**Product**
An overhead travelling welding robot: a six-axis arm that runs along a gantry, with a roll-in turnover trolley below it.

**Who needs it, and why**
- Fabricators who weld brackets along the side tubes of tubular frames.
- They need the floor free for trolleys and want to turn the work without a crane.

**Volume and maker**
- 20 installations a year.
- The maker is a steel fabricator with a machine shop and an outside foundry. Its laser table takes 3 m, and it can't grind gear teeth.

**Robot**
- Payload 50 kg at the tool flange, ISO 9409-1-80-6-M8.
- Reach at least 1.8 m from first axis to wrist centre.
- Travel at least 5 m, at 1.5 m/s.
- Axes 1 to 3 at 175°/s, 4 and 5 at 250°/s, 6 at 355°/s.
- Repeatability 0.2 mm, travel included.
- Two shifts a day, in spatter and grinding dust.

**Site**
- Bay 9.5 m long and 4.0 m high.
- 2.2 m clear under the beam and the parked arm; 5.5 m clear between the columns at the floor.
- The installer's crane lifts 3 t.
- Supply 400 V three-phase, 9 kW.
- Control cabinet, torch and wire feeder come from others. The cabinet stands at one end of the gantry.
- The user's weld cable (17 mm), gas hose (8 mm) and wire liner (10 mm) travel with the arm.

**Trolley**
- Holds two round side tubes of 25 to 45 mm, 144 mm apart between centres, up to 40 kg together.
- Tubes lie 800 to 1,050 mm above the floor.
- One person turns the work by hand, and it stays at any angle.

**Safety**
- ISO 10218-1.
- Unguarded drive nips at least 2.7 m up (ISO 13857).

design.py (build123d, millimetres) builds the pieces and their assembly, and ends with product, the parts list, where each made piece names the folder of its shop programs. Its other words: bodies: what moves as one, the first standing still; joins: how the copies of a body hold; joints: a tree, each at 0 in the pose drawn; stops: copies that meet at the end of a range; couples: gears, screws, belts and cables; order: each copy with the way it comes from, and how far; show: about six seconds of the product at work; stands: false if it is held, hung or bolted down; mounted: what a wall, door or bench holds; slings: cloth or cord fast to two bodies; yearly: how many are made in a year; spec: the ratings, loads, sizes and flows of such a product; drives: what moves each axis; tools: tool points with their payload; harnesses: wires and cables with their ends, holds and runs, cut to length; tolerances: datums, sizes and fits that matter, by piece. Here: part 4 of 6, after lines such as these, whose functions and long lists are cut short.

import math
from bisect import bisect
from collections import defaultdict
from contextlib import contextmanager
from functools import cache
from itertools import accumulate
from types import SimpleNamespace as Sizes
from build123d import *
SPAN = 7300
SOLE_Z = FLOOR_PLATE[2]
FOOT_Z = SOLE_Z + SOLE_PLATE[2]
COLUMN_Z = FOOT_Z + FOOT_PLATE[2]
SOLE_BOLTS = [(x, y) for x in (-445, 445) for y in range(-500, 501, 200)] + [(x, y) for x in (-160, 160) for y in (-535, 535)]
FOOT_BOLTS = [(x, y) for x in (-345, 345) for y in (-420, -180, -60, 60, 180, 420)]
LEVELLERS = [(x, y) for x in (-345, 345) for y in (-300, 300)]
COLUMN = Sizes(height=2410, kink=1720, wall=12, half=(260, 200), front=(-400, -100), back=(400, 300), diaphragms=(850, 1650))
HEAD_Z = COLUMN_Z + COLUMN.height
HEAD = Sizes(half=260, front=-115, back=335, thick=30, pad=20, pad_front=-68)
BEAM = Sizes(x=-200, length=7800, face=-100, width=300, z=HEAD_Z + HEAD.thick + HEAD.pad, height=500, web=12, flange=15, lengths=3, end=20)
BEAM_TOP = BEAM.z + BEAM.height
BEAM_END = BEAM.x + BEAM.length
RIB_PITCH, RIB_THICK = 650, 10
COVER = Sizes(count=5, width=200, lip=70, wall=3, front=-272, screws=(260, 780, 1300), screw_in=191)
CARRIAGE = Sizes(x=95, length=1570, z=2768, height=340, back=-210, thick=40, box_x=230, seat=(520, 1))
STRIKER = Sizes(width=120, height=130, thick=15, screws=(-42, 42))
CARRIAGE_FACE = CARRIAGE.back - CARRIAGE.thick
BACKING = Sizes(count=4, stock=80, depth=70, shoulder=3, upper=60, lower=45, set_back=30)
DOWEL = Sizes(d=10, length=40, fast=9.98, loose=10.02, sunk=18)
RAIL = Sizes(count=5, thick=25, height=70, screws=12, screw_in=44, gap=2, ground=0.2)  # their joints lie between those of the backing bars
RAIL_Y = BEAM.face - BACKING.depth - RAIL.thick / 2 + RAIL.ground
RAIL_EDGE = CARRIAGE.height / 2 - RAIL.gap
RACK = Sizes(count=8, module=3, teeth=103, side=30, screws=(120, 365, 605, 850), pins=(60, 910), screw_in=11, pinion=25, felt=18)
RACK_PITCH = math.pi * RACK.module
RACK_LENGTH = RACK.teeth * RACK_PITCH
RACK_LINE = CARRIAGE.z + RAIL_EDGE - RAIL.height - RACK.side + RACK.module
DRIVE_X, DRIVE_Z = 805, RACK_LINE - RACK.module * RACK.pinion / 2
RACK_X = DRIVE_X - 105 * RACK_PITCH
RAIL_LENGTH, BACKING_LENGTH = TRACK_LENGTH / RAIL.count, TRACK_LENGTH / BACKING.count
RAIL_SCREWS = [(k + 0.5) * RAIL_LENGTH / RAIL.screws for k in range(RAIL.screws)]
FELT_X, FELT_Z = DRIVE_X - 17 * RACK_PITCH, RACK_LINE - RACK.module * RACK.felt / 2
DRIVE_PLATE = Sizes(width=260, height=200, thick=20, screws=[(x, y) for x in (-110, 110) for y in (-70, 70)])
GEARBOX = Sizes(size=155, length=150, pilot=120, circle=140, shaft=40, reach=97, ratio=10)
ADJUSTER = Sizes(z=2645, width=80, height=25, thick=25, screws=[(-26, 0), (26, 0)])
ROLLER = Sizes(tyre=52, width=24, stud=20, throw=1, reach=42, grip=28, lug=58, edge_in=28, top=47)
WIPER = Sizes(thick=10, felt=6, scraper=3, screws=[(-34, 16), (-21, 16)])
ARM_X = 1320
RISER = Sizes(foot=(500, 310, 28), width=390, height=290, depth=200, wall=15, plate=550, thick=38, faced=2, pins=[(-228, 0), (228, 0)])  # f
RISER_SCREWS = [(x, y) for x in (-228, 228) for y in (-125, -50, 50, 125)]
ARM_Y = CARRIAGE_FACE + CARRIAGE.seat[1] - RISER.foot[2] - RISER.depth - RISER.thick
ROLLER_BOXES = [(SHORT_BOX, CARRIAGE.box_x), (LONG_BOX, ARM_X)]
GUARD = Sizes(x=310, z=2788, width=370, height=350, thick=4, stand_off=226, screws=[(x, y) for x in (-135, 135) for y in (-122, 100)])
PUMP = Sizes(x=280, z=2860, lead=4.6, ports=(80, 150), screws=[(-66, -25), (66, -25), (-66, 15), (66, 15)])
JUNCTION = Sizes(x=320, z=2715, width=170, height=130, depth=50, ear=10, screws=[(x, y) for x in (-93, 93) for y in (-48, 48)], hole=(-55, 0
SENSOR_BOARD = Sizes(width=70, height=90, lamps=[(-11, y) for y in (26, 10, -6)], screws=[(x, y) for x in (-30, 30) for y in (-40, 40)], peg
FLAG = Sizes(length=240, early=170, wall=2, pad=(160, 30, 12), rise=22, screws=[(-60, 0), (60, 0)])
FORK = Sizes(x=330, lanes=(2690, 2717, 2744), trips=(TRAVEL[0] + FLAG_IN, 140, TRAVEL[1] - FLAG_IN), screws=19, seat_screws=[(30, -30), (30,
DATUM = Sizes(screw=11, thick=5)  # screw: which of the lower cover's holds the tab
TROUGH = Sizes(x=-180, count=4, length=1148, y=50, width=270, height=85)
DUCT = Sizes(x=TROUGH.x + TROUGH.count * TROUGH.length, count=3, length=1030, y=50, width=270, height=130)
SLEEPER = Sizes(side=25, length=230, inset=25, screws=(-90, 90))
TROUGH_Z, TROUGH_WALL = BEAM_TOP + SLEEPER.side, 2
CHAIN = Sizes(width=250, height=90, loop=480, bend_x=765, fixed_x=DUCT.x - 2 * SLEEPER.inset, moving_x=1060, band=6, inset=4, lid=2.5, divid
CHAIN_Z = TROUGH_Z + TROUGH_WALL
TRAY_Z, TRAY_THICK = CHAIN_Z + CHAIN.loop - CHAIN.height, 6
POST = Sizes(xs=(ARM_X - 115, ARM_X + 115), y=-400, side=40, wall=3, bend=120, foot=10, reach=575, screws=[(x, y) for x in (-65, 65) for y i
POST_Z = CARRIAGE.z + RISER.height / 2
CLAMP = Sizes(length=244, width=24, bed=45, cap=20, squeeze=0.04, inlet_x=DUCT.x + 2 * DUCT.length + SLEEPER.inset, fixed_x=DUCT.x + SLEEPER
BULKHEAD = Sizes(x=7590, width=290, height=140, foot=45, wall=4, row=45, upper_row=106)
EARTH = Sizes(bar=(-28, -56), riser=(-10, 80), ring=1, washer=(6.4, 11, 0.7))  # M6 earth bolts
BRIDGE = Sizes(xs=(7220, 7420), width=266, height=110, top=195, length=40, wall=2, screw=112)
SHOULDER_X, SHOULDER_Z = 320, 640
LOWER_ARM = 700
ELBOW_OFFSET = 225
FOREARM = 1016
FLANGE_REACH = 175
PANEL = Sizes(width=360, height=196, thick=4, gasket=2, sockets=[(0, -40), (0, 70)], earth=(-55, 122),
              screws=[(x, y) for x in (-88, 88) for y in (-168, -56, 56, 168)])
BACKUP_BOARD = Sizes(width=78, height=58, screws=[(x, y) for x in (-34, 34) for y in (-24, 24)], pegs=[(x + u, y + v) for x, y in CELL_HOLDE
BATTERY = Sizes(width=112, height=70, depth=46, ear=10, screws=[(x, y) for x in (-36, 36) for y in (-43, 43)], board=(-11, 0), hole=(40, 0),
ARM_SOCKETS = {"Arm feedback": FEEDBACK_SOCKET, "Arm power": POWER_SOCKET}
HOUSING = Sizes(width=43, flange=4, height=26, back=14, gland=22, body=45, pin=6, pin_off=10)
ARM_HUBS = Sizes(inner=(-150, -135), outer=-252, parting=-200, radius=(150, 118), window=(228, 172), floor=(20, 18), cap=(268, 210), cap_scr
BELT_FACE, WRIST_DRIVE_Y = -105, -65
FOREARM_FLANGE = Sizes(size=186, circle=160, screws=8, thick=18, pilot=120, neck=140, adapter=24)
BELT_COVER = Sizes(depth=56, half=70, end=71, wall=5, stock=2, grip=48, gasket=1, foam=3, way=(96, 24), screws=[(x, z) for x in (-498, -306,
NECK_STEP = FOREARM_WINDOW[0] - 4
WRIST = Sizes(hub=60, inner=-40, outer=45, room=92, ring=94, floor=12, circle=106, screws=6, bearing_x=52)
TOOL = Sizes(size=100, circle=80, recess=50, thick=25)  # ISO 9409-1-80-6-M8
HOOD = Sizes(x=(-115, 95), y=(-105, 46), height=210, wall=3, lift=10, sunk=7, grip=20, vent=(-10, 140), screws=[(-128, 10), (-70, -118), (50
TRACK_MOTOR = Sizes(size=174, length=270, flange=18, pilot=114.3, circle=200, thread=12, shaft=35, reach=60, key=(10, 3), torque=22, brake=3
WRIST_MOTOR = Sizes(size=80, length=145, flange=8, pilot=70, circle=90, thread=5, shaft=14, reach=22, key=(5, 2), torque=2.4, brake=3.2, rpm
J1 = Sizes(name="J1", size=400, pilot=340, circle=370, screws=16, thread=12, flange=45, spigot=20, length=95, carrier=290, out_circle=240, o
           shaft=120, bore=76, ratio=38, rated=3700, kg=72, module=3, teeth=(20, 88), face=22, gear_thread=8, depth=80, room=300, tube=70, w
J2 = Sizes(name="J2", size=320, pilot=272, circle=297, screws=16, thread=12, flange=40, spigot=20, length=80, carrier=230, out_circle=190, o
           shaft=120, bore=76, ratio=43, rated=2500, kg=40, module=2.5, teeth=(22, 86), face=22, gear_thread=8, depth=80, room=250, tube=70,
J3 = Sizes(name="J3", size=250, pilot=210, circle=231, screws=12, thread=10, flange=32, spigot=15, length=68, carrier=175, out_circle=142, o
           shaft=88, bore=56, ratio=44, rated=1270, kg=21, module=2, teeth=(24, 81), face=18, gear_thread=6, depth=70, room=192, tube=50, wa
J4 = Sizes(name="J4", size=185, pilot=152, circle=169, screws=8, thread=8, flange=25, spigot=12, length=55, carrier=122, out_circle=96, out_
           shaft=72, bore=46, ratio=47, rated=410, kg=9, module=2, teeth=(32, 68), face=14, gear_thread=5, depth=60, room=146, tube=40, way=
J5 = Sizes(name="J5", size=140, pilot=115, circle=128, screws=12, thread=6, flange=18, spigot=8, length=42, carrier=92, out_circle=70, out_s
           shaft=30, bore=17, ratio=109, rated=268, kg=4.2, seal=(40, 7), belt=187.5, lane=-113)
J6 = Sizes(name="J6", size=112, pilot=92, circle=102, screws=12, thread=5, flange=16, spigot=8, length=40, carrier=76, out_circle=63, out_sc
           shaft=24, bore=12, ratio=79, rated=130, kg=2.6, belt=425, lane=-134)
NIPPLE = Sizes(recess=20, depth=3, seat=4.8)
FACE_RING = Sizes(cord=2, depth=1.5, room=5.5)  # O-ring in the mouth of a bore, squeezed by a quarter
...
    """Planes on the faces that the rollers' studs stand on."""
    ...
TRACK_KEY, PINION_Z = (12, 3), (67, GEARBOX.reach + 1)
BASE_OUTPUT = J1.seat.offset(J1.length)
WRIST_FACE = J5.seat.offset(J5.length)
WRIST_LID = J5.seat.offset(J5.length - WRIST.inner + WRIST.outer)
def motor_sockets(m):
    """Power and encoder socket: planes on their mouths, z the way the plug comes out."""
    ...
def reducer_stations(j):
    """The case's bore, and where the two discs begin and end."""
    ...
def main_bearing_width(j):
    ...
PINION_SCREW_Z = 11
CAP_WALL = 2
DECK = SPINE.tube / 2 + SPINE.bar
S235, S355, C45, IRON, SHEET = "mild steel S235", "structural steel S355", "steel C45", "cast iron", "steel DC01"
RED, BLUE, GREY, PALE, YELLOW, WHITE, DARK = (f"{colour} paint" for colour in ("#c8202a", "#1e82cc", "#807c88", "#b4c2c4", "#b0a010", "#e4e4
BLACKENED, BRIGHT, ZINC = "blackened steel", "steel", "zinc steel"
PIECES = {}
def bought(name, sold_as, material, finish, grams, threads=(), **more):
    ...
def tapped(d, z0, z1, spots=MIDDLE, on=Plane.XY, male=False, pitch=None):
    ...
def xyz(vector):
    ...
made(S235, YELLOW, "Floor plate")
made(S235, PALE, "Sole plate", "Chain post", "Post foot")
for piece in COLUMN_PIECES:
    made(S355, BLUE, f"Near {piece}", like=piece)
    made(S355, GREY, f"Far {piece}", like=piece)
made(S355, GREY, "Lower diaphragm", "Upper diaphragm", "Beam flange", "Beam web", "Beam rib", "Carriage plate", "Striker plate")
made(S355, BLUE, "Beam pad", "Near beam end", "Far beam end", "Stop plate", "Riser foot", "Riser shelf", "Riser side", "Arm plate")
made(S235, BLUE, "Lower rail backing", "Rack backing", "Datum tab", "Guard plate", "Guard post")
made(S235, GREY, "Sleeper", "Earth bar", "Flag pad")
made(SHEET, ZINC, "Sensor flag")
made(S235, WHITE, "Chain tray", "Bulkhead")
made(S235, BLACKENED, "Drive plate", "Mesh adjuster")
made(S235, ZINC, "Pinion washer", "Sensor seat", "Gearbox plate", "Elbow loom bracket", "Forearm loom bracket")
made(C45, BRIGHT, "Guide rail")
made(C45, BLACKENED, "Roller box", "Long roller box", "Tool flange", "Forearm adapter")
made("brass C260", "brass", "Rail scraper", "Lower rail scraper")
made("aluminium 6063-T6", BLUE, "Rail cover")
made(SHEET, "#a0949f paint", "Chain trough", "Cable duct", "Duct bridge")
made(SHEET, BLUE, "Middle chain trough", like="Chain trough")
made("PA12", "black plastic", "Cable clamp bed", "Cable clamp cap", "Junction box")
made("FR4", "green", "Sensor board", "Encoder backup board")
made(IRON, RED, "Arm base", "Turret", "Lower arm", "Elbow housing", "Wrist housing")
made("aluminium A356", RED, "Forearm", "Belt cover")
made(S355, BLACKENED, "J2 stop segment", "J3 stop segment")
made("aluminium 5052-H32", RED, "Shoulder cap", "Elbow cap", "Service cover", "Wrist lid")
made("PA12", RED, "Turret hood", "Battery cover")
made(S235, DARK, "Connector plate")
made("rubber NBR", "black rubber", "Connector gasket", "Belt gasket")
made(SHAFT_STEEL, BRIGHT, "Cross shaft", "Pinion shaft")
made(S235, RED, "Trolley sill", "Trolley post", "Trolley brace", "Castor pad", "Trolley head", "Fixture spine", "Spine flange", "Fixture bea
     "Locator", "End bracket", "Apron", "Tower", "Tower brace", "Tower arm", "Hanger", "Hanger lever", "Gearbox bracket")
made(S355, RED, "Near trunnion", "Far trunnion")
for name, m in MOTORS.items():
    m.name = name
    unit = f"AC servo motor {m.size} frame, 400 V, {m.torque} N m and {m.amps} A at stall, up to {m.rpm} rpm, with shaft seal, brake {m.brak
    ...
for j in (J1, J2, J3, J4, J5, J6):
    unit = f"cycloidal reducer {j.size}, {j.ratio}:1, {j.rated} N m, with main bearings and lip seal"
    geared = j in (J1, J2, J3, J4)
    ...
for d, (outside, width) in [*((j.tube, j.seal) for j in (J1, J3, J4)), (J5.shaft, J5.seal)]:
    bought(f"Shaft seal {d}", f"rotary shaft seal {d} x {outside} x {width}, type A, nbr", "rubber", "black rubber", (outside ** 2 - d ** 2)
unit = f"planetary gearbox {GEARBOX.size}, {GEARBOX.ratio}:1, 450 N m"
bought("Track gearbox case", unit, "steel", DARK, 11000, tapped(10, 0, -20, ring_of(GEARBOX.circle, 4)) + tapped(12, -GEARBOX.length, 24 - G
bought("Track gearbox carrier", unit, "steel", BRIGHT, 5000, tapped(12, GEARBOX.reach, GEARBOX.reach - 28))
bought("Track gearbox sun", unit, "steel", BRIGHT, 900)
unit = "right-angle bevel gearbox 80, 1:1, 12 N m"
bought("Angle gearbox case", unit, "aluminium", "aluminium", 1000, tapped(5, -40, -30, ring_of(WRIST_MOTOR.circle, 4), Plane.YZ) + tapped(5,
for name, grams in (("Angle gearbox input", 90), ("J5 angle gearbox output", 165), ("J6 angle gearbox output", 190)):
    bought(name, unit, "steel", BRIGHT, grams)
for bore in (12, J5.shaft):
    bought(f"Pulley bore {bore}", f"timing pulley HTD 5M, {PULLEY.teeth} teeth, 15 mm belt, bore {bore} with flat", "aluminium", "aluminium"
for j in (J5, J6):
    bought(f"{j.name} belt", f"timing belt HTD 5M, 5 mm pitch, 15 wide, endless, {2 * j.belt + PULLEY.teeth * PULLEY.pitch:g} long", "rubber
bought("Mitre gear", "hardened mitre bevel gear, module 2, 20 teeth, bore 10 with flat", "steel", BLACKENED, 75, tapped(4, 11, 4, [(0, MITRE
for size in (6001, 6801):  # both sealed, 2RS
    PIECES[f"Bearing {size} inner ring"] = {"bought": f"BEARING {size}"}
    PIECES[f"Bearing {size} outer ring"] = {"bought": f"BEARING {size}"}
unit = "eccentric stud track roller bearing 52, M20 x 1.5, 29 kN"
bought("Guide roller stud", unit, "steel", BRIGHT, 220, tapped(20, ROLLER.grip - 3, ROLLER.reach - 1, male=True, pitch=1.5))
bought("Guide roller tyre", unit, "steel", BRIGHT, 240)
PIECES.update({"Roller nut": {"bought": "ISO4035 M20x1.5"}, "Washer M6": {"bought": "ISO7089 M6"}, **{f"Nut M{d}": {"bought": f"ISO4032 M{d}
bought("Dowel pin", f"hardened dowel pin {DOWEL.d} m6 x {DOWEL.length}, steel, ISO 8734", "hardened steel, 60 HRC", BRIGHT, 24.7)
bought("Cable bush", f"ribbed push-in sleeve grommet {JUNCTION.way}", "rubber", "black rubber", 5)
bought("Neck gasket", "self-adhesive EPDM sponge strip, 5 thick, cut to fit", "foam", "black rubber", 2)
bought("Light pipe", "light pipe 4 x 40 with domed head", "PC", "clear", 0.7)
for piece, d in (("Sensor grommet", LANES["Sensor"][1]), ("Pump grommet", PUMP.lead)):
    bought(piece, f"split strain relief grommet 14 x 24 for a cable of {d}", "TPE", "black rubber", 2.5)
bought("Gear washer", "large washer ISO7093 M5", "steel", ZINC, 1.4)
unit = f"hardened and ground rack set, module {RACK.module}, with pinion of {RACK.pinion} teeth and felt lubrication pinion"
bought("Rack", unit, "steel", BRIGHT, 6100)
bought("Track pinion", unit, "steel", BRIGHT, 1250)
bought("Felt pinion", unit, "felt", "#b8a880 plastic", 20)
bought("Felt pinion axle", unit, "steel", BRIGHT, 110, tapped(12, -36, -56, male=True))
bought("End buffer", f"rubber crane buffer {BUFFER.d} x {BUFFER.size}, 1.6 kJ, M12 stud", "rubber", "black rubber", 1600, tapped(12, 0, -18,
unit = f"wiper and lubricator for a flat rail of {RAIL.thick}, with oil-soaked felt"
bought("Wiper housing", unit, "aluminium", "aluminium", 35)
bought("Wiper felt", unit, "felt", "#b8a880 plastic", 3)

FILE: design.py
bought("Stop pin", f"stop pin M{STOP.thread} 10.9 with polyurethane buffer sleeve {STOP.size} x {STOP.length}", "steel", "black rubber", 280, tapped(STOP.thread, 0, -STOP.sunk, male=True))
bought("Grease nipple", "grease nipple M10x1, DIN 71412 A, straight", ZINC, ZINC, 6.1, tapped(10, 0, -5.5, male=True, pitch=1))
bought("Grease outlet plug", "taper screw plug DIN906 M10x1, steel, hexagon socket 5", S235, BLACKENED, 3.9, [{**tapped(10, 0, -8, male=True, pitch=1)[0], "taper": "1:16"}])
bought("Energy chain", "closed energy chain 250 x 90, bend radius 195, 4.5 m, with dividers and end brackets", "PA6", "#404040 plastic", 16000, flexible=True)
bought("Lubrication pump", "grease pump 24 V 20 W with 2 l reservoir", "aluminium", BLUE, 5500)
bought("Optical fork", "optical fork sensor, 5 mm slot, 24 V, pre-wired", "PBT-GF30", "black plastic", 6)
for s in ARM_SOCKETS.values():
    glands = "two glands" if len(s.entries) > 1 else "gland"
    bought(f"{s.name} socket", f"heavy-duty panel socket {s.sold}", "aluminium", PALE, 2.2 * s.length)
    bought(f"{s.name} hood", f"heavy-duty plug with hood and {glands} {s.sold}", "aluminium", PALE, 3.5 * s.length)
    bought(f"{s.name} lever", f"spring locking clip for a heavy-duty housing {s.sold[:4]}", "stainless steel 304", "steel", 0.5 * s.length)
    bought(f"{s.name} feed-through", f"heavy-duty feed-through housing with {glands} {s.sold}", "aluminium", PALE, 4.5 * s.length)
for size, thread in SOCKET_THREAD.items():
    bought(f"Socket M{size}", f"M{size} panel socket, double-ended", "brass", "chrome", 3 * size, tapped(thread, 0, -14, male=True, pitch=1.5))
    bought(f"Socket nut M{thread}", f"panel nut M{thread}x1.5", "brass", "chrome", thread / 3, tapped(thread, 0, 4, pitch=1.5))
bought("Dress conduit", "corrugated conduit 35, polyamide", "PA6", "#303030 plastic", 90)
for part, material, finish, grams in (("plate", ZINC, ZINC, 723), ("fork", ZINC, DARK, 1087), ("wheel", "rubber", "black rubber", 635), ("pedal", ZINC, DARK, 109)):
    bought(f"Castor {part}", "swivel castor with brake, 160 x 40 PU, plate 140 x 110, 300 kg", material, finish, grams)
bought("Set collar", "set collar DIN 705 A 40", "steel", BLACKENED, 250, tapped(10, 31, TROLLEY.journal / 2, [(0, 9)], Plane.YZ))
bought("Toggle clamp", "vertical toggle clamp 3 kN", "steel", RED, 700)
bought("Tube plug", "square tube plug 80 x 80", "HDPE", "#c8202a plastic", 45)
bought("Trunnion bush", "flanged polymer plain bearing 40 x 44 x 30", "acetal (POM)", "black plastic", 14)
unit = f"hand gearbox {math.prod(CRANK.ratios)}:1 with load brake and crank, hollow shaft {TROLLEY.journal}"
bought("Turnover gearbox case", unit, "cast iron", RED, 5500, tapped(8, 0, 13, CRANK.screws))
bought("Turnover gearbox hub", unit, "steel", BRIGHT, 2300)
bought("Turnover gearbox idler", unit, "steel", BRIGHT, 1150)
bought("Turnover crank", unit, "steel", RED, 1200)

# ---------------------------------------------------------------- Placing, in the order of assembly
PLACES, BODIES, JOINS, JOINTS, COUPLES, BENCHES = defaultdict(list), {"frame": []}, [], [], [], [[]]
MOTOR_OF, CLIP_OF, EARTH_OF = {}, {}, {}


def place(piece, where, body):
    PLACES[piece].append(where.location if isinstance(where, Plane) else where)
    BODIES.setdefault(body, []).append(f"{piece}-{len(PLACES[piece])}")
    return BODIES[body][-1]


def step(copies, way=Z, travel=200, **how):
    BENCHES[-1].append({"put": list(copies), **(how or ({"from": xyz(Vector(way).normalized()), "travel": travel} if BENCHES[-1] else {}))})
    return list(copies)


def put(piece, where, body, way=Z, travel=200, welded_to=(), **how):
    copy = step([place(piece, where, body)], way, travel, **how)[0]
    JOINS.extend([copy, other, "weld"] for other in welded_to)  # MIG
    return copy


@contextmanager
def aside(group, way=Z, travel=300, **how):
    BENCHES.append([])
    yield
    steps = BENCHES.pop()
    BENCHES[-1].append({"group": group, "steps": steps})
    step([f"@{group}"], way, travel, **how)


def screws(kind, d, length, on, spots, body, sideways=0):
    """Screws whose heads bear on the plane. Under an overhang they are brought to their holes sideways, with their tips so far above it."""
    piece = f"{kind} M{d}x{length}"
    PIECES[piece] = {"bought": SCREW_KINDS[kind].format(f"M{d}x{length}")}
    copies = [place(piece, moved(on, x, y), body) for x, y in spots]
    if not sideways:
        return step(copies, on.z_dir, length + 5)
    for copy, spot in zip(copies, spots):
        step([copy], path=[xyz(on.z_dir * (length + sideways)), xyz(on.from_local_coords(spot) - on.origin)])


# The thread lock also seals those screws that reach into a gear room.
CAP, BUTTON, HEX, SET = SCREW_KINDS = {"Cap screw": "ISO4762 {} 12.9 with thread lock", "Button screw": "ISO7380 {} 10.9 with thread lock", "Hex bolt": "ISO4017 {} 8.8",
                                       "Set screw": "ISO4026 {} with thread lock"}
WASHER_BOLT, CLAMP_BOLT, EARTH_BOLT = SEMS_KINDS = {"Washer bolt": "captive flat washer", "Clamp bolt": "captive flat washer and thread lock", "Earth bolt": "captive serrated contact washer"}


def washer_bolts(kind, d, length, on, spots, body, washer=None):
    """Hexagon bolts whose captive washers bear on the plane."""
    piece = f"{kind} M{d}x{length}"
    bought(piece, f"hex bolt M{d} x {length} with {SEMS_KINDS[kind]}, class 8.8, zinc plated", "steel, class 8.8", ZINC, d * d * (length + 2 * d) / 175, tapped(d, 0, (washer or WASHERS[d])[2] - length, male=True))
    return step([place(piece, moved(on, x, y), body) for x, y in spots], on.z_dir, length + 5)


def shoulder_screws(length, on, spots, body, travel=35):
    """For plastic covers: the shoulder is tightened onto the metal at the plane, so the plastic bears no preload."""
    piece = f"Shoulder screw {length}"
    bought(piece, f"shoulder screw 6 x {length}, M5, ISO 7379, 12.9, with thread lock", "alloy steel 12.9", BLACKENED, 3.8 + 0.22 * length, tapped(5, -2.4, -9.5, male=True))
    step([place(piece, moved(on, x, y), body) for x, y in spots], on.z_dir, travel)


def dowels(on, spots, fast_in, body):
    pins = step([place("Dowel pin", moved(on, x, y, -DOWEL.sunk), body) for x, y in spots], on.z_dir, 60)
    JOINS.extend([pin, fast_in, "press"] for pin in pins)


def fit_earth_bolt(name, on, body):
    """Clamps a ring terminal on bare metal; the wire leaves along the plane's x axis."""
    bolt, = washer_bolts(EARTH_BOLT, 6, 12, on.offset(EARTH.ring), MIDDLE, body, EARTH.washer)
    EARTH_OF[name] = {"on": bolt, "by": "ring M6", "at": xyz(on.origin), "out": xyz(on.x_dir), "row": xyz(on.z_dir)}


def stock_length(room):
    return max(n for n in (8, 10, 12, 16, *range(20, 100, 5)) if n <= room - 0.5)


def within(link, plane):
    return Plane(link * plane.location)


def radial(on, z, radius):
    """A plane square to the x axis of another, for a set screw."""
    return Plane(on.from_local_coords((radius, 0, z)), on.y_dir, on.x_dir)


def hinge(name, on, moves, plane, **more):
    JOINTS.append({"name": name, "type": "hinge", "on": on, "moves": moves, "at": xyz(plane.origin), "axis": xyz(plane.z_dir), **more})


def couple(follows, drive, ratio, between, **more):
    COUPLES.append({"follows": follows, "drive": drive, "ratio": ratio, "between": list(between), **more})


def fit_motor(axis, m, on, body):
    parts = step([place(f"{m.name} {part}", on, f"{axis} rotor" if part == "rotor" else body) for part in ("stator", "rotor", "brake", "encoder")], -on.z_dir, 90)
    hinge(f"{axis} rotor", body, f"{axis} rotor", on)
    MOTOR_OF[axis] = Sizes(stator=parts[0], rotor=parts[1], sizes=m, sockets=[within(on.location, mouth) for mouth in motor_sockets(m)])
    return parts[1]


def motor_screws(m, on, body):
    screws(CAP, m.thread, stock_length(m.flange + 1.75 * m.thread), flipped(on).offset(m.flange), ring_of(m.circle, 4), body)


def fit_standoffs(d, length, on, spots, body):
    piece = f"Standoff M{d}x{length}"
    bought(piece, f"male-female hexagon standoff M{d} x {length}, steel", "steel", ZINC, d * d * length / 55, tapped(d, 0, -(d + 4 if d > 3 else 4), male=True) + tapped(d, length, length - 8.5))
    step([place(piece, moved(on, x, y), body) for x, y in spots], on.z_dir, 20)


def fit_clip(name, c, link, body):
    on, unit = within(link, c.on), f"cushioned clamp DIN 3016, {c.bundle} x 15, long legs, M6"
    bought(f"P-clip band {c.bundle}", unit, ZINC, ZINC, 5.7 + 0.4 * c.bundle)
    bought(f"P-clip liner {c.bundle}", unit, "rubber", "black rubber", 0.3 + 0.125 * c.bundle, flexible=True)
    fit_standoffs(6, c.post, on, MIDDLE, body)
    _, liner = step([place(f"P-clip {part} {c.bundle}", moved(on, P_CLIPS[c.bundle][0], 0, c.post, 180), body) for part in ("band", "liner")], on.z_dir, 15)
    CLIP_OF[name] = {"by": liner, "at": xyz((link * Pos(c.at)).position), "along": xyz(on.y_dir)}
    screws(BUTTON, 6, 10, on.offset(c.post + 2 * P_CLIP.thick + 0.2), MIDDLE, body)


def fit_loom_bracket(piece, hold, bracket, link, body):
    foot = within(link, bracket.on)
    with aside(piece.lower(), foot.z_dir):
        put(piece, foot, body)
        fit_clip(hold, bracket.clip, foot.location, body)
        back = flipped(within(foot.location, bracket.clip.on)).offset(LOOM_BRACKET.wall)
        put("Nut M6", back, body, back.z_dir, 15)  # with thread lock
    screws(CAP, LOOM_BRACKET.thread, 10, foot.offset(LOOM_BRACKET.wall), bracket.screws, body)


def fit_board(piece, sizes, on, body):
    fit_standoffs(3, 10, on, sizes.screws, body)
    put(piece, on.offset(10), body, on.z_dir, 60)
    screws(CAP, 3, 8, on.offset(11.6), sizes.screws, body)


def erect_column(which, x):
    foot = moved(Plane.XY, x)
    put("Floor plate", foot, "frame")
    put("Sole plate", foot.offset(SOLE_Z), "frame")
    washer_bolts(WASHER_BOLT, 16, 50, foot.offset(FOOT_Z), SOLE_BOLTS, "frame")
    with aside(f"{which} column"):
        sides = [Plane((x + s * (COLUMN.half[0] - COLUMN.wall / 2), 0, COLUMN_Z), Y, (math.cos(SIDE_LEAN), 0, s * math.sin(SIDE_LEAN))) for s in (-1, 1)]
        base = put(f"{which} foot plate", foot.offset(FOOT_Z), "frame")
        walls = [put(f"{which} column side", sides[0], "frame", welded_to=[base])]
        walls.append(put(f"{which} column back", Plane((x, COLUMN.back[0], COLUMN_Z), -X, (0, math.cos(BACK_LEAN), math.sin(BACK_LEAN))), "frame", X, 1000, [base, walls[0]]))
        for piece, z in zip(("Lower diaphragm", "Upper diaphragm"), COLUMN.diaphragms):
            put(piece, foot.offset(COLUMN_Z + z), "frame", X, 1000, walls)
        walls.append(put(f"{which} column front", Plane((x, COLUMN.front[0], COLUMN_Z), X, (0, -math.cos(FRONT_LEAN), math.sin(FRONT_LEAN))), "frame", X, 1000, [base, walls[0]]))
        walls.append(put(f"{which} column neck", Plane((x, COLUMN.front[1], COLUMN_Z + COLUMN.kink), X, -Y), "frame", X, 1000, [walls[0], walls[2]]))
        walls.append(put(f"{which} column side", sides[1], "frame", X, 400, [base, *walls[1:]]))
        put(f"{which} head plate", foot.offset(HEAD_Z), "frame", welded_to=walls[:2] + walls[3:])
    with aside(f"{which} levellers", travel=60):
        screws(HEX, 24, 70, foot.offset(FOOT_Z + 70), LEVELLERS, "frame")
        step([place("Nut M24", moved(foot, u, v, COLUMN_Z), "frame") for u, v in LEVELLERS], -Z, 70)
    screws(HEX, 24, 55, foot.offset(COLUMN_Z), FOOT_BOLTS, "frame")


def rail_seat(side, x, length):
    """On the rail's back at its running edge; side 1 is the upper rail."""
    return moved(Plane.XZ, x + length * (side < 0), CARRIAGE.z + side * RAIL_EDGE, BACKING.depth - BEAM.face, 90 - 90 * side)


SLEEPERS = [run.x + k * run.length + x for run in (TROUGH, DUCT) for k in range(run.count) for x in (SLEEPER.inset, run.length - SLEEPER.inset)] + [BULKHEAD.x - 30]


def weld_beam():
    starts = [BEAM.x + k * BEAM_PIECE for k in range(BEAM.lengths)]

    def length_at(x):
        return min(int((x - BEAM.x) // BEAM_PIECE), BEAM.lengths - 1)

    def web_at(x, y):
        return moved(Plane.XZ, x, BEAM.z + BEAM.flange, -y)

    floor, front, roof, back, ribs = [], [], [], [], defaultdict(list)
    for x in starts:
        floor.append(put("Beam flange", Pos(x, BEAM.face, BEAM.z), "frame", welded_to=floor[-1:]))
    for x, under in zip(starts, floor):
        front.append(put("Beam web", web_at(x, BEAM.face + BEAM.web), "frame", -Y, welded_to=[under, *front[-1:]]))
    for piece, x in [("Near beam end", BEAM.x), *(("Beam rib", x) for x in range(BEAM.x + RIB_PITCH + 40, BEAM_END, RIB_PITCH)), ("Far beam end", BEAM_END - BEAM.end)]:
        k = length_at(x)
        ribs[k].append(put(piece, moved(Plane.YZ, BEAM.face + BEAM.width / 2, BEAM.z + BEAM.height / 2, x), "frame", Z, 600, [floor[k], front[k]]))
    for k, x in enumerate(starts):
        back.append(put("Beam web", web_at(x, BEAM.face + BEAM.width), "frame", Y, welded_to=[floor[k], *back[-1:], *ribs[k]]))
    for k, x in enumerate(starts):
        roof.append(put("Beam flange", Pos(x, BEAM.face, BEAM_TOP - BEAM.flange), "frame", welded_to=[front[k], back[k], *roof[-1:]]))
    for x in (0, SPAN):
        put("Beam pad", Pos(x, 0, BEAM.z - HEAD.pad), "frame", -Z, welded_to=[floor[length_at(x)]])
    for x in (RACK_X + k * BACKING_LENGTH for k in range(BACKING.count)):
        for piece, side in (("Rack backing", 1), ("Lower rail backing", -1)):
            put(piece, rail_seat(side, x, BACKING_LENGTH), "frame", -Y, welded_to=front[length_at(x):length_at(x + BACKING_LENGTH) + 1])
    for x in SLEEPERS:
        put("Earth bar" if x == SLEEPERS[-1] else "Sleeper", Pos(x, TROUGH.y, BEAM_TOP), "frame", welded_to=[roof[length_at(x)]])
    for trip, z in zip(FORK.trips, FORK.lanes):
        put("Flag pad", moved(Plane.XZ, FORK.x + trip, z + FLAG.rise, -BEAM.face), "frame", -Y, welded_to=[front[length_at(FORK.x + trip)]])


def dress_beam():
    for k in range(RACK.count):
        on = moved(Plane.XZ, RACK_X + k * RACK_LENGTH, RACK_LINE, BACKING.depth + BACKING.shoulder - BEAM.face)
        put("Rack", on, "frame", -Y)
        screws(CAP, 8, 35, on.offset(RACK.side - 9), RACK_SCREWS, "frame")
        dowels(on, RACK_PINS, f"Rack backing-{k * BACKING.count // RACK.count + 1}", "frame")
    for side in (1, -1):
        for k in range(RAIL.count):
            on = rail_seat(side, RACK_X + k * RAIL_LENGTH, RAIL_LENGTH)
            put("Guide rail", on, "frame", -Y)
            screws(CAP, 12, 30, on.offset(11), [(x, -RAIL.screw_in) for x in RAIL_SCREWS], "frame")
    for trip, z in zip(FORK.trips, FORK.lanes):
        put("Sensor flag", Pos(FORK.x + trip, BEAM.face - FLAG.pad[2], z), "frame", -Y)
        screws(BUTTON, 5, 10, moved(Plane.XZ, FORK.x + trip, z + FLAG.rise, FLAG.pad[2] + FLAG.wall - BEAM.face), FLAG.screws, "frame")
    line = COVER.front + COVER.screw_in
    above, below = Plane((BEAM.x, line, BEAM_TOP + COVER.wall), X, Z), Plane((BEAM.x, line, BEAM.z - COVER.wall), X, -Z)
    for k in range(COVER.count):
        put("Rail cover", Plane((BEAM.x + k * COVER_LENGTH, COVER.front, above.origin.Z), X, Y), "frame")
        put("Rail cover", Plane((BEAM.x + (k + 1) * COVER_LENGTH, COVER.front, below.origin.Z), -X, Y), "frame", -Z)
    screws(BUTTON, 6, 12, above, [(x, 0) for x in COVER_SCREWS], "frame")
    screws(BUTTON, 6, 12, below, [(x, 0) for k, x in enumerate(COVER_SCREWS) if k != DATUM.screw], "frame")
    put("Datum tab", moved(below, COVER_SCREWS[DATUM.screw]), "frame", -Z)
    screws(BUTTON, 6, 16, below.offset(DATUM.thick), [(COVER_SCREWS[DATUM.screw], 0)], "frame")


def carriage_face(x, z):
    return moved(Plane.XZ, x, z, -CARRIAGE_FACE)


def carriage_back(x, z):
    return Plane((x, CARRIAGE.back, z), X, Y)


def fit_roller_box(box, on):
    dowels(on.offset(RAIL.gap), [(u, BOX_SCREW_Y) for u in box.pins], "Carriage plate-1", "carriage")
    with aside(f"{box.name.lower()} {len(PLACES[box.name]) + 1}", on.z_dir, 100):
        put(box.name, on, "carriage")
        for axle in (within(on.location, plane) for plane in roller_axles(box)):
            roller = f"roller {len(PLACES['Roller nut']) + 1}"
            step([place("Guide roller stud", axle, "carriage"), place("Guide roller tyre", moved(axle, ROLLER.throw), roller)], -axle.z_dir, 130)
            put("Roller nut", axle.offset(ROLLER.grip), "carriage", axle.z_dir, 50)
            hinge(roller, "carriage", roller, moved(axle, ROLLER.throw, 0, -ROLLER.width / 2))
        for way, x in zip((-1, 1), box.ends):
            end, grip = within(on.location, Plane.YZ.offset(x)), WIPER.thick + WIPER.scraper
            step([place(f"Wiper {part}", end.offset(0 if way > 0 else -WIPER.thick), "carriage") for part in ("housing", "felt")], end.z_dir * way, 40)
            put("Rail scraper" if on.z_dir.Z > 0 else "Lower rail scraper", end.offset(WIPER.thick if way > 0 else -grip), "carriage", end.z_dir * way, 40)
            screws(BUTTON, 5, 20, (end if way > 0 else flipped(end)).offset(grip), [(y, z * way) for y, z in WIPER.screws], "carriage")
    screws(CAP, 12, 45, on.offset(RAIL.gap + ROLLER.grip), [(u, BOX_SCREW_Y) for u in box.screws], "carriage")


def build_carriage():
    put("Carriage plate", carriage_face(CARRIAGE.x, CARRIAGE.z), "carriage")
    for side in (1, -1):
        for box, x in ROLLER_BOXES:
            fit_roller_box(box, Plane((x, RAIL_Y, CARRIAGE.z + side * RAIL_EDGE), X * side, Z * side))
    for end in (within(carriage_face(CARRIAGE.x, CARRIAGE.z).location, on) for on in STRIKER_SEATS):
        put("Striker plate", end, "carriage", end.z_dir, 60)
        screws(CAP, 10, 20, end.offset(STRIKER.thick - 10), STRIKER_SCREWS, "carriage")
    put("Sensor seat", carriage_back(FORK.x, FORK.lanes[1]), "carriage", Y)
    screws(CAP, 5, 20, carriage_back(FORK.x, FORK.lanes[1]).offset(12), FORK.seat_screws, "carriage")
    for z in FORK.lanes:
        put("Optical fork", carriage_back(FORK.x, z).offset(12), "carriage", Y)
        screws(CAP, 3, 10, carriage_back(FORK.x, z).offset(16), [(-FORK.screws / 2, 0), (FORK.screws / 2, 0)], "carriage")
    felt = moved(carriage_back(FELT_X, FELT_Z), turn=-90)
    step([place("Felt pinion axle", felt, "carriage"), place("Felt pinion", felt, "felt pinion")], Y)
    put("Nut M12", carriage_face(FELT_X, FELT_Z), "carriage", -Y, 40)
    hinge("felt pinion", "carriage", "felt pinion", felt.offset(25))

def fit_track_drive():
    """The pinions run unguarded behind the carriage plate, more than 2,700 above the floor (ISO 13857)."""
    face = carriage_face(DRIVE_X, DRIVE_Z)
    output = Plane(face.offset(DRIVE_PLATE.thick).origin, Z, Y)
    with aside("track drive", -Y):
        _, carrier, sun = step([place("Track gearbox case", output, "carriage"), place("Track gearbox carrier", output, "track pinion"), place("Track gearbox sun", output, "track rotor")])
        fit_motor("track", TRACK_MOTOR, output.offset(-GEARBOX.length), "carriage")
        motor_screws(TRACK_MOTOR, output.offset(-GEARBOX.length), "carriage")
        put("Drive plate", face, "carriage", Y)
        screws(CAP, 10, 25, output.offset(DRIVE_PLATE.thick - 10.5), ring_of(GEARBOX.circle, 4), "carriage")
        put("Track pinion", output, "track pinion", Y)
        put("Pinion washer", output.offset(PINION_Z[1]), "track pinion", Y)
        screws(CAP, 12, 30, output.offset(PINION_Z[1] + 6), MIDDLE, "track pinion")
    washer_bolts(WASHER_BOLT, 16, 45, face.offset(DRIVE_PLATE.thick), DRIVE_PLATE.screws, "carriage")
    with aside("mesh adjuster", -Y, 600):
        put("Mesh adjuster", carriage_face(DRIVE_X, ADJUSTER.z), "carriage")
        push = Plane((DRIVE_X, CARRIAGE_FACE - ADJUSTER.thick / 2, DRIVE_Z - DRIVE_PLATE.height / 2 - 80), X, -Z)
        screws(HEX, 10, 80, push, MIDDLE, "carriage")
        put("Nut M10", Pos(DRIVE_X, push.origin.Y, ADJUSTER.z + ADJUSTER.height / 2), "carriage", Z, 60)
    screws(CAP, 10, 35, carriage_face(DRIVE_X, ADJUSTER.z).offset(ADJUSTER.thick), ADJUSTER.screws, "carriage")
    hinge("track pinion", "carriage", "track pinion", output)
    couple("track pinion", "track", -360 / (RACK_PITCH * RACK.pinion), ["Track pinion-1", "Rack-2"], unit=True)
    couple("felt pinion", "track", -360 / (RACK_PITCH * RACK.felt), ["Felt pinion-1", "Rack-1"], unit=True)
    couple("track rotor", "track pinion", GEARBOX.ratio, [sun, carrier], unit=True)


ARM = Plane((ARM_X, ARM_Y, CARRIAGE.z), -Z, -Y).location
SHOULDER = ARM * Pos(SHOULDER_X, 0, SHOULDER_Z)
ELBOW = SHOULDER * Pos(0, 0, LOWER_ARM)
WRIST_CENTRE = ELBOW * Pos(FOREARM, 0, ELBOW_OFFSET)


def fit_riser():
    foot = carriage_face(ARM_X, CARRIAGE.z).offset(-CARRIAGE.seat[1])
    dowels(foot, RISER.pins, "Carriage plate-1", "carriage")
    with aside("riser", -Y):
        base = put("Riser foot", foot, "carriage")
        shelves = [put("Riser shelf", Pos(ARM_X, ARM_Y + RISER.thick, z), "carriage", -Y, welded_to=[base]) for z in (POST_Z, POST_Z - RISER.height + RISER.wall)]
        sides = [put("Riser side", moved(Plane.YZ, ARM_Y + RISER.thick + RISER.depth / 2, CARRIAGE.z, ARM_X + x), "carriage", -Y, 300, [base, *shelves]) for x in (-RISER.width / 2, RISER.width / 2 - RISER.wall)]
        put("Arm plate", ARM, "carriage", -Y, welded_to=shelves + sides)
    screws(CAP, 16, 60, foot.offset(RISER.foot[2]), RISER_SCREWS, "carriage")
    dowels(Plane(ARM), BASE_PINS, "Arm plate-1", "carriage")


def fit_face_ring(bore, mouth, body):
    PIECES[f"Face O-ring {bore}"] = {"bought": f"ORING {bore}x{FACE_RING.cord}"}
    put(f"Face O-ring {bore}", mouth.offset(-FACE_RING.depth / 2), body, mouth.z_dir, 30)


def fit_reducer(j, on, housing, output):
    """The reducer with its O-ring; on the four main joints with its cable tube and centre gear, on J5 with the cross shaft's outer bearing."""
    _, back, front = reducer_stations(j)
    shaft, seal = f"{j.name} input", j.length - 7 - min(j.out_thread - 3, 10)
    with aside(f"{j.name} reducer", on.z_dir, 150):
        parts = step([place(f"{j.name} reducer {part}", on.offset(z), body) for part, z, body in (
            ("input", 0, shaft), ("carrier", 0, output), ("case", 0, housing), ("disc", back, output), ("disc", (back + front) / 2 + 1, output),
            ("bearing", back - main_bearing_width(j), housing), ("bearing", front, housing), ("seal", seal, housing))])
        if j is J5:  # the input's inner end stands on a post that passes the carrier's bore
            _, ring = fit_bearing(6801, flipped(on).offset(J5.seat.origin.Y + PULLEY.width - J5.lane - 5), "cross shaft", shaft)
            JOINS.append([ring, parts[0], "press"])
        elif j is not J6:  # the carrier's back stands on a ring that clears the input and the tube's tail
            JOINS.append([put(f"{j.name} cable tube", on, output, on.z_dir, 220), parts[1], "press"])
        put(f"{j.name} O-ring", on.offset(-j.spigot / 2), housing, -on.z_dir, 60)
        if j not in (J5, J6):
            put(f"{j.name} centre gear", on, shaft, -on.z_dir, 60)
            screws(CAP, j.gear_thread, stock_length(j.face - 3 + j.gear_thread), flipped(on.offset(j.gear_top - j.face + j.gear_thread)), ring_of(j.gear_circle, 6), shaft)
    spots, reach = ring_of(j.circle, j.screws), j.flange + max(1.5 * j.thread, 13 if j is J5 else 10)
    if j in (J2, J3):
        held = [polar(j.circle / 2, a) for a in j.stop_screws]
        spots = [spot for spot in spots if all(math.dist(spot, other) > 1 for other in held)]
    screws(CAP, j.thread, stock_length(reach), on.offset(j.flange), spots, housing)
    if j in (J2, J3):
        put(f"{j.name} stop segment", on.offset(j.flange), housing, on.z_dir, 60)
        screws(CAP, j.thread, stock_length(reach + STOP.thick), on.offset(j.flange + STOP.thick), held, housing)
    hinge(shaft, housing, shaft, on)
    couple(shaft, j.name, j.ratio * (1 if j is J2 else -1), parts[:2], unit=True)


def fit_drive(j, link, housing, output):
    on, mount, m = within(link, j.seat), within(link, j.motor_seat), j.motor
    back = flipped(on.offset(-j.depth))
    casting = BODIES[housing][0]
    JOINS.append([put(f"Shaft seal {j.tube}", on.offset(-j.depth), housing, back.z_dir, 30), casting, "press"])
    fit_reducer(j, on, housing, output)
    fit_face_ring(m.pilot, flipped(mount), housing)
    with aside(f"{j.name} motor", back.z_dir, 100):
        shaft = moved(mount, turn=-j.turn)
        rotor = fit_motor(j.name, m, mount, housing)
        PLACES[f"{m.name} rotor"][-1] = shaft.location
        pinion = put(f"{j.name} motor pinion", shaft, f"{j.name} rotor", on.z_dir, 70)
        screws(SET, 6, 8, radial(shaft, PINION_SCREW_Z, m.shaft / 2 + m.key[1] + 8), MIDDLE, f"{j.name} rotor")
    motor_screws(m, mount, housing)
    step([place(piece, moved(back, x, -y, -NIPPLE.seat), housing) for piece, (x, y) in zip(("Grease nipple", "Grease outlet plug"), j.grease)], back.z_dir, 25)
    couple(f"{j.name} rotor", f"{j.name} input", -j.teeth[1] / j.teeth[0], [pinion, f"{j.name} centre gear-1"])


def output_screws(j, face, grip, body):
    """Join a link to its reducer's carrier, with flange sealant between the faces."""
    screws(CAP, j.out_thread, stock_length(grip + 1.7 * j.out_thread), face.offset(grip), ring_of(j.out_circle, j.out_screws), body)


def fit_pulley(bore, on, body, way):
    pulley = put(f"Pulley bore {bore}", on, body, way, 60)
    screws(SET, 5, 12, radial(on, PULLEY.width / 2, bore / 2 + 11), MIDDLE, body)
    BENCHES[-1][-1]["travel"] = 40
    return pulley


def fit_bearing(size, on, shaft, housing):
    return step([place(f"Bearing {size} inner ring", on, shaft), place(f"Bearing {size} outer ring", on, housing)], on.z_dir, 80)


def build_forearm():
    across, along = within(WRIST_CENTRE, moved(Plane.XZ, turn=180 / MITRE.teeth)), within(WRIST_CENTRE, Plane.YZ)
    side, hollow = across.z_dir, within(WRIST_CENTRE, J5.seat)
    put("Forearm", WRIST_CENTRE, "forearm")
    JOINS.append([put(f"Shaft seal {J5.shaft}", flipped(within(WRIST_CENTRE, BELT_SEAT)), "forearm", side, 30), "Forearm-1", "press"])  # keeps the grease off the belts
    fit_reducer(J5, hollow, "forearm", "wrist")
    put("Cross shaft", across, "cross shaft", -side)
    with aside("wrist housing", -side, 150):
        put("Wrist housing", WRIST_CENTRE, "wrist")
        fit_bearing(6001, across.offset(MITRE.back), "cross shaft", "wrist")
    output_screws(J5, within(WRIST_CENTRE, WRIST_FACE), WRIST.floor, "wrist")
    driven = {"J5": ("J5 input", fit_pulley(J5.shaft, hollow.offset(J5.lane - PULLEY.width - J5.seat.origin.Y), "J5 input", side))}
    driven["J6"] = ("cross shaft", fit_pulley(12, across.offset(-J6.lane), "cross shaft", side))
    first = put("Mitre gear", across, "cross shaft", -side, 120)
    put("Gear washer", across.offset(MITRE.toe - 1.2), "cross shaft", -side, 120)
    screws(BUTTON, 5, 10, flipped(across.offset(MITRE.toe - 1.2)), MIDDLE, "cross shaft")
    second = put("Mitre gear", along, "J6 input", -side, 120)
    JOINS.append([fit_bearing(6001, along.offset(WRIST.bearing_x), "J6 input", "wrist")[1], "Wrist housing-1", "press"])
    put("Pinion shaft", along, "J6 input", along.z_dir)
    screws(SET, 4, 6, radial(along, MITRE.screw, MITRE.bore / 2 + 5), MIDDLE, "J6 input")
    fit_reducer(J6, within(WRIST_CENTRE, J6.seat), "wrist", "flange")
    put("Tool flange", along.offset(FLANGE_REACH - TOOL.thick), "flange", along.z_dir)
    output_screws(J6, along.offset(FLANGE_REACH - TOOL.thick), 11, "flange")
    lid = within(WRIST_CENTRE, WRIST_LID)
    fit_face_ring(WRIST.ring, lid, "wrist")
    put("Wrist lid", lid, "wrist", -side)  # over the mitre gears, packed with grease
    screws(BUTTON, 4, 10, lid.offset(3), ring_of(WRIST.circle, WRIST.screws), "wrist")
    # Turning J5 turns J6 too, through belt and mitre gears, and the controller takes that out; the couples count J6's own turn only
    hinge("cross shaft", "wrist", "cross shaft", flipped(across.offset(MITRE.back + 4)))
    couple("cross shaft", "J6 input", 1, [first, second])
    for j in (J6, J5):
        box, shaft = within(WRIST_CENTRE, moved(Plane.XZ, -j.belt, 0, -WRIST_DRIVE_Y)), f"{j.name} belt shaft"
        mount, foot = Plane(moved(box, -ANGLE_BOX.side / 2).origin, side, along.z_dir), box.offset(ANGLE_BOX.side / 2)
        with aside(f"{j.name} drive", path=[xyz(along.z_dir * 130), xyz(side * 150)][j is J5:]):
            _, inlet, outlet = step([place("Angle gearbox case", box, "forearm"), place("Angle gearbox input", mount, f"{j.name} rotor"), place(f"{j.name} angle gearbox output", box, shaft)])
            fit_motor(j.name, WRIST_MOTOR, mount, "forearm")
            motor_screws(WRIST_MOTOR, mount, "forearm")
            put("Gearbox plate", foot, "forearm", side, 80)
            screws(BUTTON, 5, 12, foot.offset(ANGLE_BOX.plate[2]), ANGLE_BOX.screws, "forearm")
            pulley = fit_pulley(12, box.offset(WRIST_DRIVE_Y - j.lane), shaft, side)
        screws(CAP, 5, 16, foot.offset(ANGLE_BOX.plate[2]), ANGLE_BOX.feet, "forearm")
        hinge(shaft, "forearm", shaft, flipped(foot))
        COUPLES.append({"follows": shaft, "drive": driven[j.name][0], "between": [pulley, driven[j.name][1]], "belt": f"{j.name} belt-1"})
        couple(f"{j.name} rotor", shaft, 1, [inlet, outlet], unit=True)
    for j in (J5, J6):
        put(f"{j.name} belt", within(WRIST_CENTRE, Plane.XZ.offset(-j.lane)), "forearm", in_place="wound")  # endless: slipped on with its pulleys and tightened in the slots
    fit_clip("forearm", FOREARM_CLIP, WRIST_CENTRE, "forearm")


def build_arm():
    put("Arm base", ARM, "carriage")
    with aside("turret", -Y):
        put("Turret", ARM, "turret")
        fit_drive(J2, ARM, "turret", "lower arm")
        for name, c in zip(("turret", "shoulder"), TURRET_CLIPS):
            fit_clip(name, c, ARM, "turret")
        fit_drive(J1, ARM, "turret", "carriage")
    output_screws(J1, within(ARM, BASE_OUTPUT), 25, "carriage")
    fit_clip("base", BASE_CLIP, ARM, "carriage")
    with aside("lower arm", -X, 200):
        put("Lower arm", SHOULDER, "lower arm")
        step([place("Stop pin", within(SHOULDER, j.stop_seat), "lower arm") for j in (J2, J3)], X, 40)
    output_screws(J2, within(SHOULDER, HUB_FACES[0]), ARM_HUBS.floor[0], "lower arm")
    fit_clip("lower arm", ARM_CLIP, SHOULDER, "lower arm")
    with aside("elbow", X):
        put("Elbow housing", ELBOW, "elbow")
        fit_drive(J3, ELBOW, "elbow", "lower arm")
        fit_drive(J4, ELBOW, "elbow", "forearm")
        fit_clip("elbow", ELBOW_CLIP, ELBOW, "elbow")
        fit_loom_bracket("Elbow loom bracket", "J4 rear", ELBOW_BRACKET, ELBOW, "elbow")
        put("Service cover", within(ELBOW, SERVICE_SEAT), "elbow", X)
        screws(BUTTON, 5, 10, within(ELBOW, SERVICE_SEAT).offset(3), SERVICE_SCREWS, "elbow")
    output_screws(J3, within(SHOULDER, HUB_FACES[1]), ARM_HUBS.floor[1], "lower arm")
    roll, f = within(ELBOW, J4.seat.offset(J4.length)), FOREARM_FLANGE
    put("Forearm adapter", roll, "forearm", -Z)
    output_screws(J4, roll, 16, "forearm")
    fit_loom_bracket("Forearm loom bracket", "J4 front", FOREARM_BRACKET, roll.location, "forearm")
    with aside("forearm", -Z):
        build_forearm()
    screws(CAP, 10, 35, roll.offset(f.adapter + f.thick), ring_of(f.circle, f.screws), "forearm", sideways=0.5)


CONNECTOR_FACE = within(ARM, PANEL_SEAT).offset(WASHERS[6][2] + PANEL.thick)


def close_arm():
    out = CONNECTOR_FACE.z_dir
    put("Connector gasket", within(ARM, PANEL_SEAT), "carriage", out)
    step([place("Washer M6", moved(within(ARM, PANEL_SEAT), x, y), "carriage") for x, y in PANEL.screws], out, 20)
    with aside("connector plate", out):
        put("Connector plate", CONNECTOR_FACE.offset(-PANEL.thick), "carriage")
        for s, spot in zip(ARM_SOCKETS.values(), PANEL.sockets):
            put(f"{s.name} socket", moved(CONNECTOR_FACE, *spot), "carriage", out, 60)
            screws(BUTTON, 4, 8, moved(CONNECTOR_FACE, *spot, HOUSING.flange), socket_screws(s), "carriage")
    screws(BUTTON, 6, 16, CONNECTOR_FACE, PANEL.screws, "carriage")
    fit_earth_bolt("plate", moved(CONNECTOR_FACE, *PANEL.earth, turn=90), "carriage")
    for name, on in zip(("arm", "arm strap", "plate strap"), BASE_EARTHS):
        fit_earth_bolt(name, within(ARM, on), "carriage")
    cells = within(ARM, BATTERY_SEAT)
    fit_board("Encoder backup board", BACKUP_BOARD, moved(cells, *BATTERY.board), "carriage")
    put("Battery cover", cells, "carriage", cells.z_dir)
    shoulder_screws(BATTERY.ear, cells, BATTERY.screws, "carriage")
    fit_earth_bolt("carriage", moved(Plane.YZ, ARM_Y + RISER.thick + RISER.depth / 2 + EARTH.riser[0], CARRIAGE.z + EARTH.riser[1], ARM_X + RISER.width / 2, 90), "carriage")
    top = within(ARM, TURRET_TOP)
    put("Turret hood", top, "turret", -Y, 300)
    shoulder_screws(HOOD.grip, top.offset(-HOOD.sunk), HOOD.screws, "turret")
    for k, c in enumerate(DRESS_CLIPS):
        fit_clip(f"dress {k}", c, ARM, "turret")
    put("Dress conduit", ARM, "turret", Z, 500)
    JOINS.extend(["Dress conduit-1", CLIP_OF[f"dress {k}"]["by"], "clamp"] for k in range(len(DRESS_CLIPS)))
    for piece, face, size in zip(("Shoulder cap", "Elbow cap"), CAP_FACES, ARM_HUBS.cap):
        put(piece, within(SHOULDER, face), "lower arm", -X)
        screws(BUTTON, 5, 10, within(SHOULDER, face).offset(CAP_WALL), ring_of(size - 16, ARM_HUBS.cap_screws, 0), "lower arm")
    side = within(WRIST_CENTRE, BELT_SEAT)
    JOINS.append([put("Neck gasket", within(side.location, Plane.YZ.offset(NECK_STEP)), "forearm", -X), "Forearm-1", "glue"])
    put("Belt gasket", side, "forearm", -X)
    put("Belt cover", side.offset(BELT_COVER.gasket), "forearm", -X)
    screws(CAP, 5, 60, side.offset(BELT_COVER.gasket + BELT_COVER.grip), BELT_COVER.screws, "forearm")


BULKHEAD_PLACE = Pos(BULKHEAD.x, TROUGH.y, TROUGH_Z) * Rot(0, 0, -90)
CLAMPS = {"duct": (moved(Plane.XY, CLAMP.inlet_x, TROUGH.y, CHAIN_Z + CLAMP.bed), "frame"), "fixed": (moved(Plane.XY, CLAMP.fixed_x, TROUGH.y, CHAIN_Z + CLAMP.bed), "frame"),
          "moving": (moved(Plane.XY, CLAMP.moving_x, TROUGH.y, TRAY_Z + CLAMP.bed), "carriage"), "front": (moved(Plane.XY, CLAMP.front_x, CLAMP.front_y, TRAY_Z + CLAMP.bed, -90), "carriage")}
INLET_OF = {}

def fit_cable_way():
    for k in range(TROUGH.count):
        put("Chain trough" if k < 2 else "Middle chain trough", Pos(TROUGH.x + k * TROUGH.length, TROUGH.y, TROUGH_Z), "frame")
    for k in range(DUCT.count):
        put("Cable duct", Pos(DUCT.x + k * DUCT.length, DUCT.y, TROUGH_Z), "frame")
    floor, chain_end = moved(Plane.XY, 0, TROUGH.y, CHAIN_Z), CHAIN.fixed_x + SLEEPER.inset
    screws(BUTTON, 6, 12, floor, [(x, y) for x in SLEEPERS[:-1] if x not in (chain_end, CLAMP.fixed_x, CLAMP.inlet_x) for y in SLEEPER.screws], "frame")
    put("Bulkhead", BULKHEAD_PLACE, "frame")
    screws(BUTTON, 6, 12, floor.offset(BULKHEAD.wall - TROUGH_WALL), [(SLEEPERS[-1], y) for y in SLEEPER.screws], "frame")
    for name, y in zip(("building", "beam"), EARTH.bar):
        fit_earth_bolt(name, moved(floor, SLEEPERS[-1], y, BULKHEAD.wall - TROUGH_WALL, 180), "frame")
    for cable, spot in BULKHEAD_SPOTS.items():
        on = within(BULKHEAD_PLACE, moved(BULKHEAD_FACE, *spot))
        if cable in ROUND_SOCKETS:
            INLET_OF[cable] = put(f"Socket M{ROUND_SOCKETS[cable]}", on, "frame", -X, 40), on.offset(18)
            put(f"Socket nut M{SOCKET_THREAD[ROUND_SOCKETS[cable]]}", flipped(on).offset(BULKHEAD.wall), "frame", X, 40)
        else:
            INLET_OF[cable] = put(f"{ARM_SOCKETS[cable].name} feed-through", on, "frame", -X, 60), on.offset(HOUSING.body + HOUSING.gland)
            screws(BUTTON, 4, 8, on.offset(HOUSING.flange), feed_through_screws(ARM_SOCKETS[cable]), "frame")
    with aside("chain bracket", Z):
        foot = put("Post foot", Pos(ARM_X, POST.y, POST_Z), "carriage")
        posts = [put("Chain post", Pos(x, POST.y, POST_Z + POST.foot), "carriage", welded_to=[foot]) for x in POST.xs]
        put("Chain tray", Pos(ARM_X, TROUGH.y, TRAY_Z - TRAY_THICK), "carriage", welded_to=posts)
    screws(CAP, 10, 25, moved(Plane.XY, ARM_X, POST.y, POST_Z + POST.foot), POST.screws, "carriage")
    put("Energy chain", Pos(CHAIN.bend_x, TROUGH.y, CHAIN_Z + CHAIN.loop / 2), "frame", in_place="opened")
    screws(BUTTON, 6, 16, floor.offset(4), [(chain_end, y) for y in SLEEPER.screws], "frame")
    screws(BUTTON, 6, 10, moved(Plane.XY, 0, TROUGH.y, TRAY_Z + 4), [(CHAIN.moving_x + SLEEPER.inset, y) for y in SLEEPER.screws], "carriage")
    for s, spot in zip(ARM_SOCKETS.values(), PANEL.sockets):
        hood = put(f"{s.name} hood", moved(CONNECTOR_FACE, *spot, HOUSING.height), "carriage", CONNECTOR_FACE.z_dir, 40)
        lever = put(f"{s.name} lever", moved(CONNECTOR_FACE, *spot), "carriage", path=[xyz(CONNECTOR_FACE.y_dir * 12), xyz(CONNECTOR_FACE.z_dir * 130)])
        JOINS.extend([lever, other, "clamp"] for other in (hood, f"{s.name} socket-1"))
    for on, body in CLAMPS.values():
        put("Cable clamp bed", flipped(on), body)
    for on, body in CLAMPS.values():
        put("Cable clamp cap", on, body)
        washer_bolts(CLAMP_BOLT, 6, 80, on.offset(CLAMP.cap), [(0, y) for y in SLEEPER.screws], body)
    for x in BRIDGE.xs:
        put("Duct bridge", Plane((x, DUCT.y, TROUGH_Z + BRIDGE.top), X, -Z), "frame")
        for side in (-1, 1):
            wall = Plane((x + BRIDGE.length / 2, DUCT.y + side * DUCT.width / 2, TROUGH_Z + BRIDGE.screw), X, Y * side)
            screws(BUTTON, 6, 12, wall, MIDDLE, "frame")
            put("Nut M6", flipped(wall).offset(TROUGH_WALL + BRIDGE.wall), "frame", -wall.z_dir, 15)


JUNCTION_FACE, PUMP_FACE = carriage_face(JUNCTION.x, JUNCTION.z), carriage_face(PUMP.x, PUMP.z)


def fit_services():
    for face in (carriage_face, carriage_back):
        mouth = face(JUNCTION.x + JUNCTION.hole[0], JUNCTION.z)
        JOINS.append([put("Cable bush", mouth, "carriage", mouth.z_dir, 20), "Carriage plate-1", "press"])
    for piece, y in zip(("Sensor grommet", "Pump grommet"), JUNCTION.entries):
        on = moved(JUNCTION_FACE, JUNCTION.width / 2, y)
        CLIP_OF[piece] = {"by": put(piece, on, "carriage", -Y), "at": xyz(on.from_local_coords((-1.5, 0, JUNCTION.entry_z))), "along": xyz(X)}
    fit_board("Sensor board", SENSOR_BOARD, moved(JUNCTION_FACE, *JUNCTION.board), "carriage")
    put("Lubrication pump", PUMP_FACE, "carriage", -Y)
    screws(CAP, 8, 20, PUMP_FACE.offset(8), PUMP.screws, "carriage")
    for k, c in enumerate(CARRIAGE_CLIPS):
        fit_clip(f"carriage {k}", c, carriage_face(CARRIAGE.x, CARRIAGE.z).location, "carriage")


def close_services():
    with aside("junction box", -Y):
        box = put("Junction box", JUNCTION_FACE, "carriage")
        pipes = step([place("Light pipe", moved(JUNCTION_FACE, x, y, JUNCTION.depth), "carriage") for x, y in shifted(SENSOR_BOARD.lamps, *JUNCTION.board)], -Y, 50)
        JOINS.extend([pipe, box, "glue"] for pipe in pipes)
    shoulder_screws(JUNCTION.ear, JUNCTION_FACE, JUNCTION.screws, "carriage")
    guard = carriage_face(GUARD.x, GUARD.z)
    screws(SET, 10, 30, guard.offset(15), GUARD.screws, "carriage")
    step([place("Guard post", moved(guard, x, y), "carriage") for x, y in GUARD.screws], -Y, 300)
    put("Guard plate", guard.offset(GUARD.stand_off), "carriage", -Y)
    screws(BUTTON, 10, 20, guard.offset(GUARD.stand_off + GUARD.thick), GUARD.screws, "carriage")


FIXTURE = moved(Plane.XY, 0, TROLLEY.y, TROLLEY.axis)


def on_spine(x, way=1):
    return Plane((x, TROLLEY.y, TROLLEY.axis), Y, X * way)


def weld_fixture():
    spine = put("Fixture spine", on_spine(SPINE.x[0] + SPINE.flange), "fixture")
    for piece, x, way in zip(("Near trunnion", "Far trunnion"), SPINE.x, (-1, 1)):
        flange = put("Spine flange", on_spine(x, -way), "fixture", X * way, welded_to=[spine])
        put(piece, on_spine(x, way), "fixture", X * way, welded_to=[flange])
    edge = SPINE.rail_y + SPINE.bar / 2
    bearers = [put("Tower bearer" if x == TOWER.x else "Fixture bearer", within(FIXTURE.location, moved(Plane.XZ, x, DECK - SPINE.bar / 2, -edge - TOWER.bearer * (x == TOWER.x))),
                   "fixture", welded_to=[spine]) for x in SPINE.bearers]
    front, back = (put("Fixture rail", moved(FIXTURE, SPINE.x[0], side * SPINE.rail_y, DECK), "fixture", welded_to=bearers) for side in (-1, 1))
    for x in LOCATORS:
        put("Locator", moved(on_spine(x - WORK.locator / 2), 0, SPINE.tube / 2), "fixture", welded_to=[spine])
    hangers = [put("Hanger", moved(FIXTURE, x, -SPINE.rail_y, DECK - HANGERS.length), "fixture", -Z, welded_to=[front]) for x in HANGERS.xs]
    for piece, x, z, on in (("End bracket", SPINE.x[0], DECK + 10, front), ("Apron", APRON_X, DECK, front), ("Hanger lever", HANGERS.xs[0], -100, hangers[0])):
        put(piece, within(FIXTURE.location, moved(Plane.XZ, x, z, edge)), "fixture", -Y, welded_to=[on])
    foot = moved(FIXTURE, TOWER.x, SPINE.rail_y, DECK + 20)
    tower = put("Tower", foot, "fixture", welded_to=[back])
    put("Tower brace", Plane(foot.origin + Y * (SPINE.bar / 2 + TOWER.brace_reach) - Z * 20, Z + Y, Z - Y), "fixture", Z + Y,
        welded_to=[tower, bearers[SPINE.bearers.index(TOWER.x)]])  # on the outer side, so that a welded frame can be lifted out
    put("Tower arm", Plane(foot.origin + Z * TOWER.height, X, -Y), "fixture", welded_to=[tower])
    for x, side in [(x, side) for x in LOCATORS for side in (-1, 1)]:
        on = moved(FIXTURE, x, side * SPINE.rail_y, DECK + 20, 90 + 90 * side)
        put("Toggle clamp", on, "fixture", Y * side)
        screws(CAP, 6, 12, on.offset(4), TOGGLE_SCREWS, "fixture")
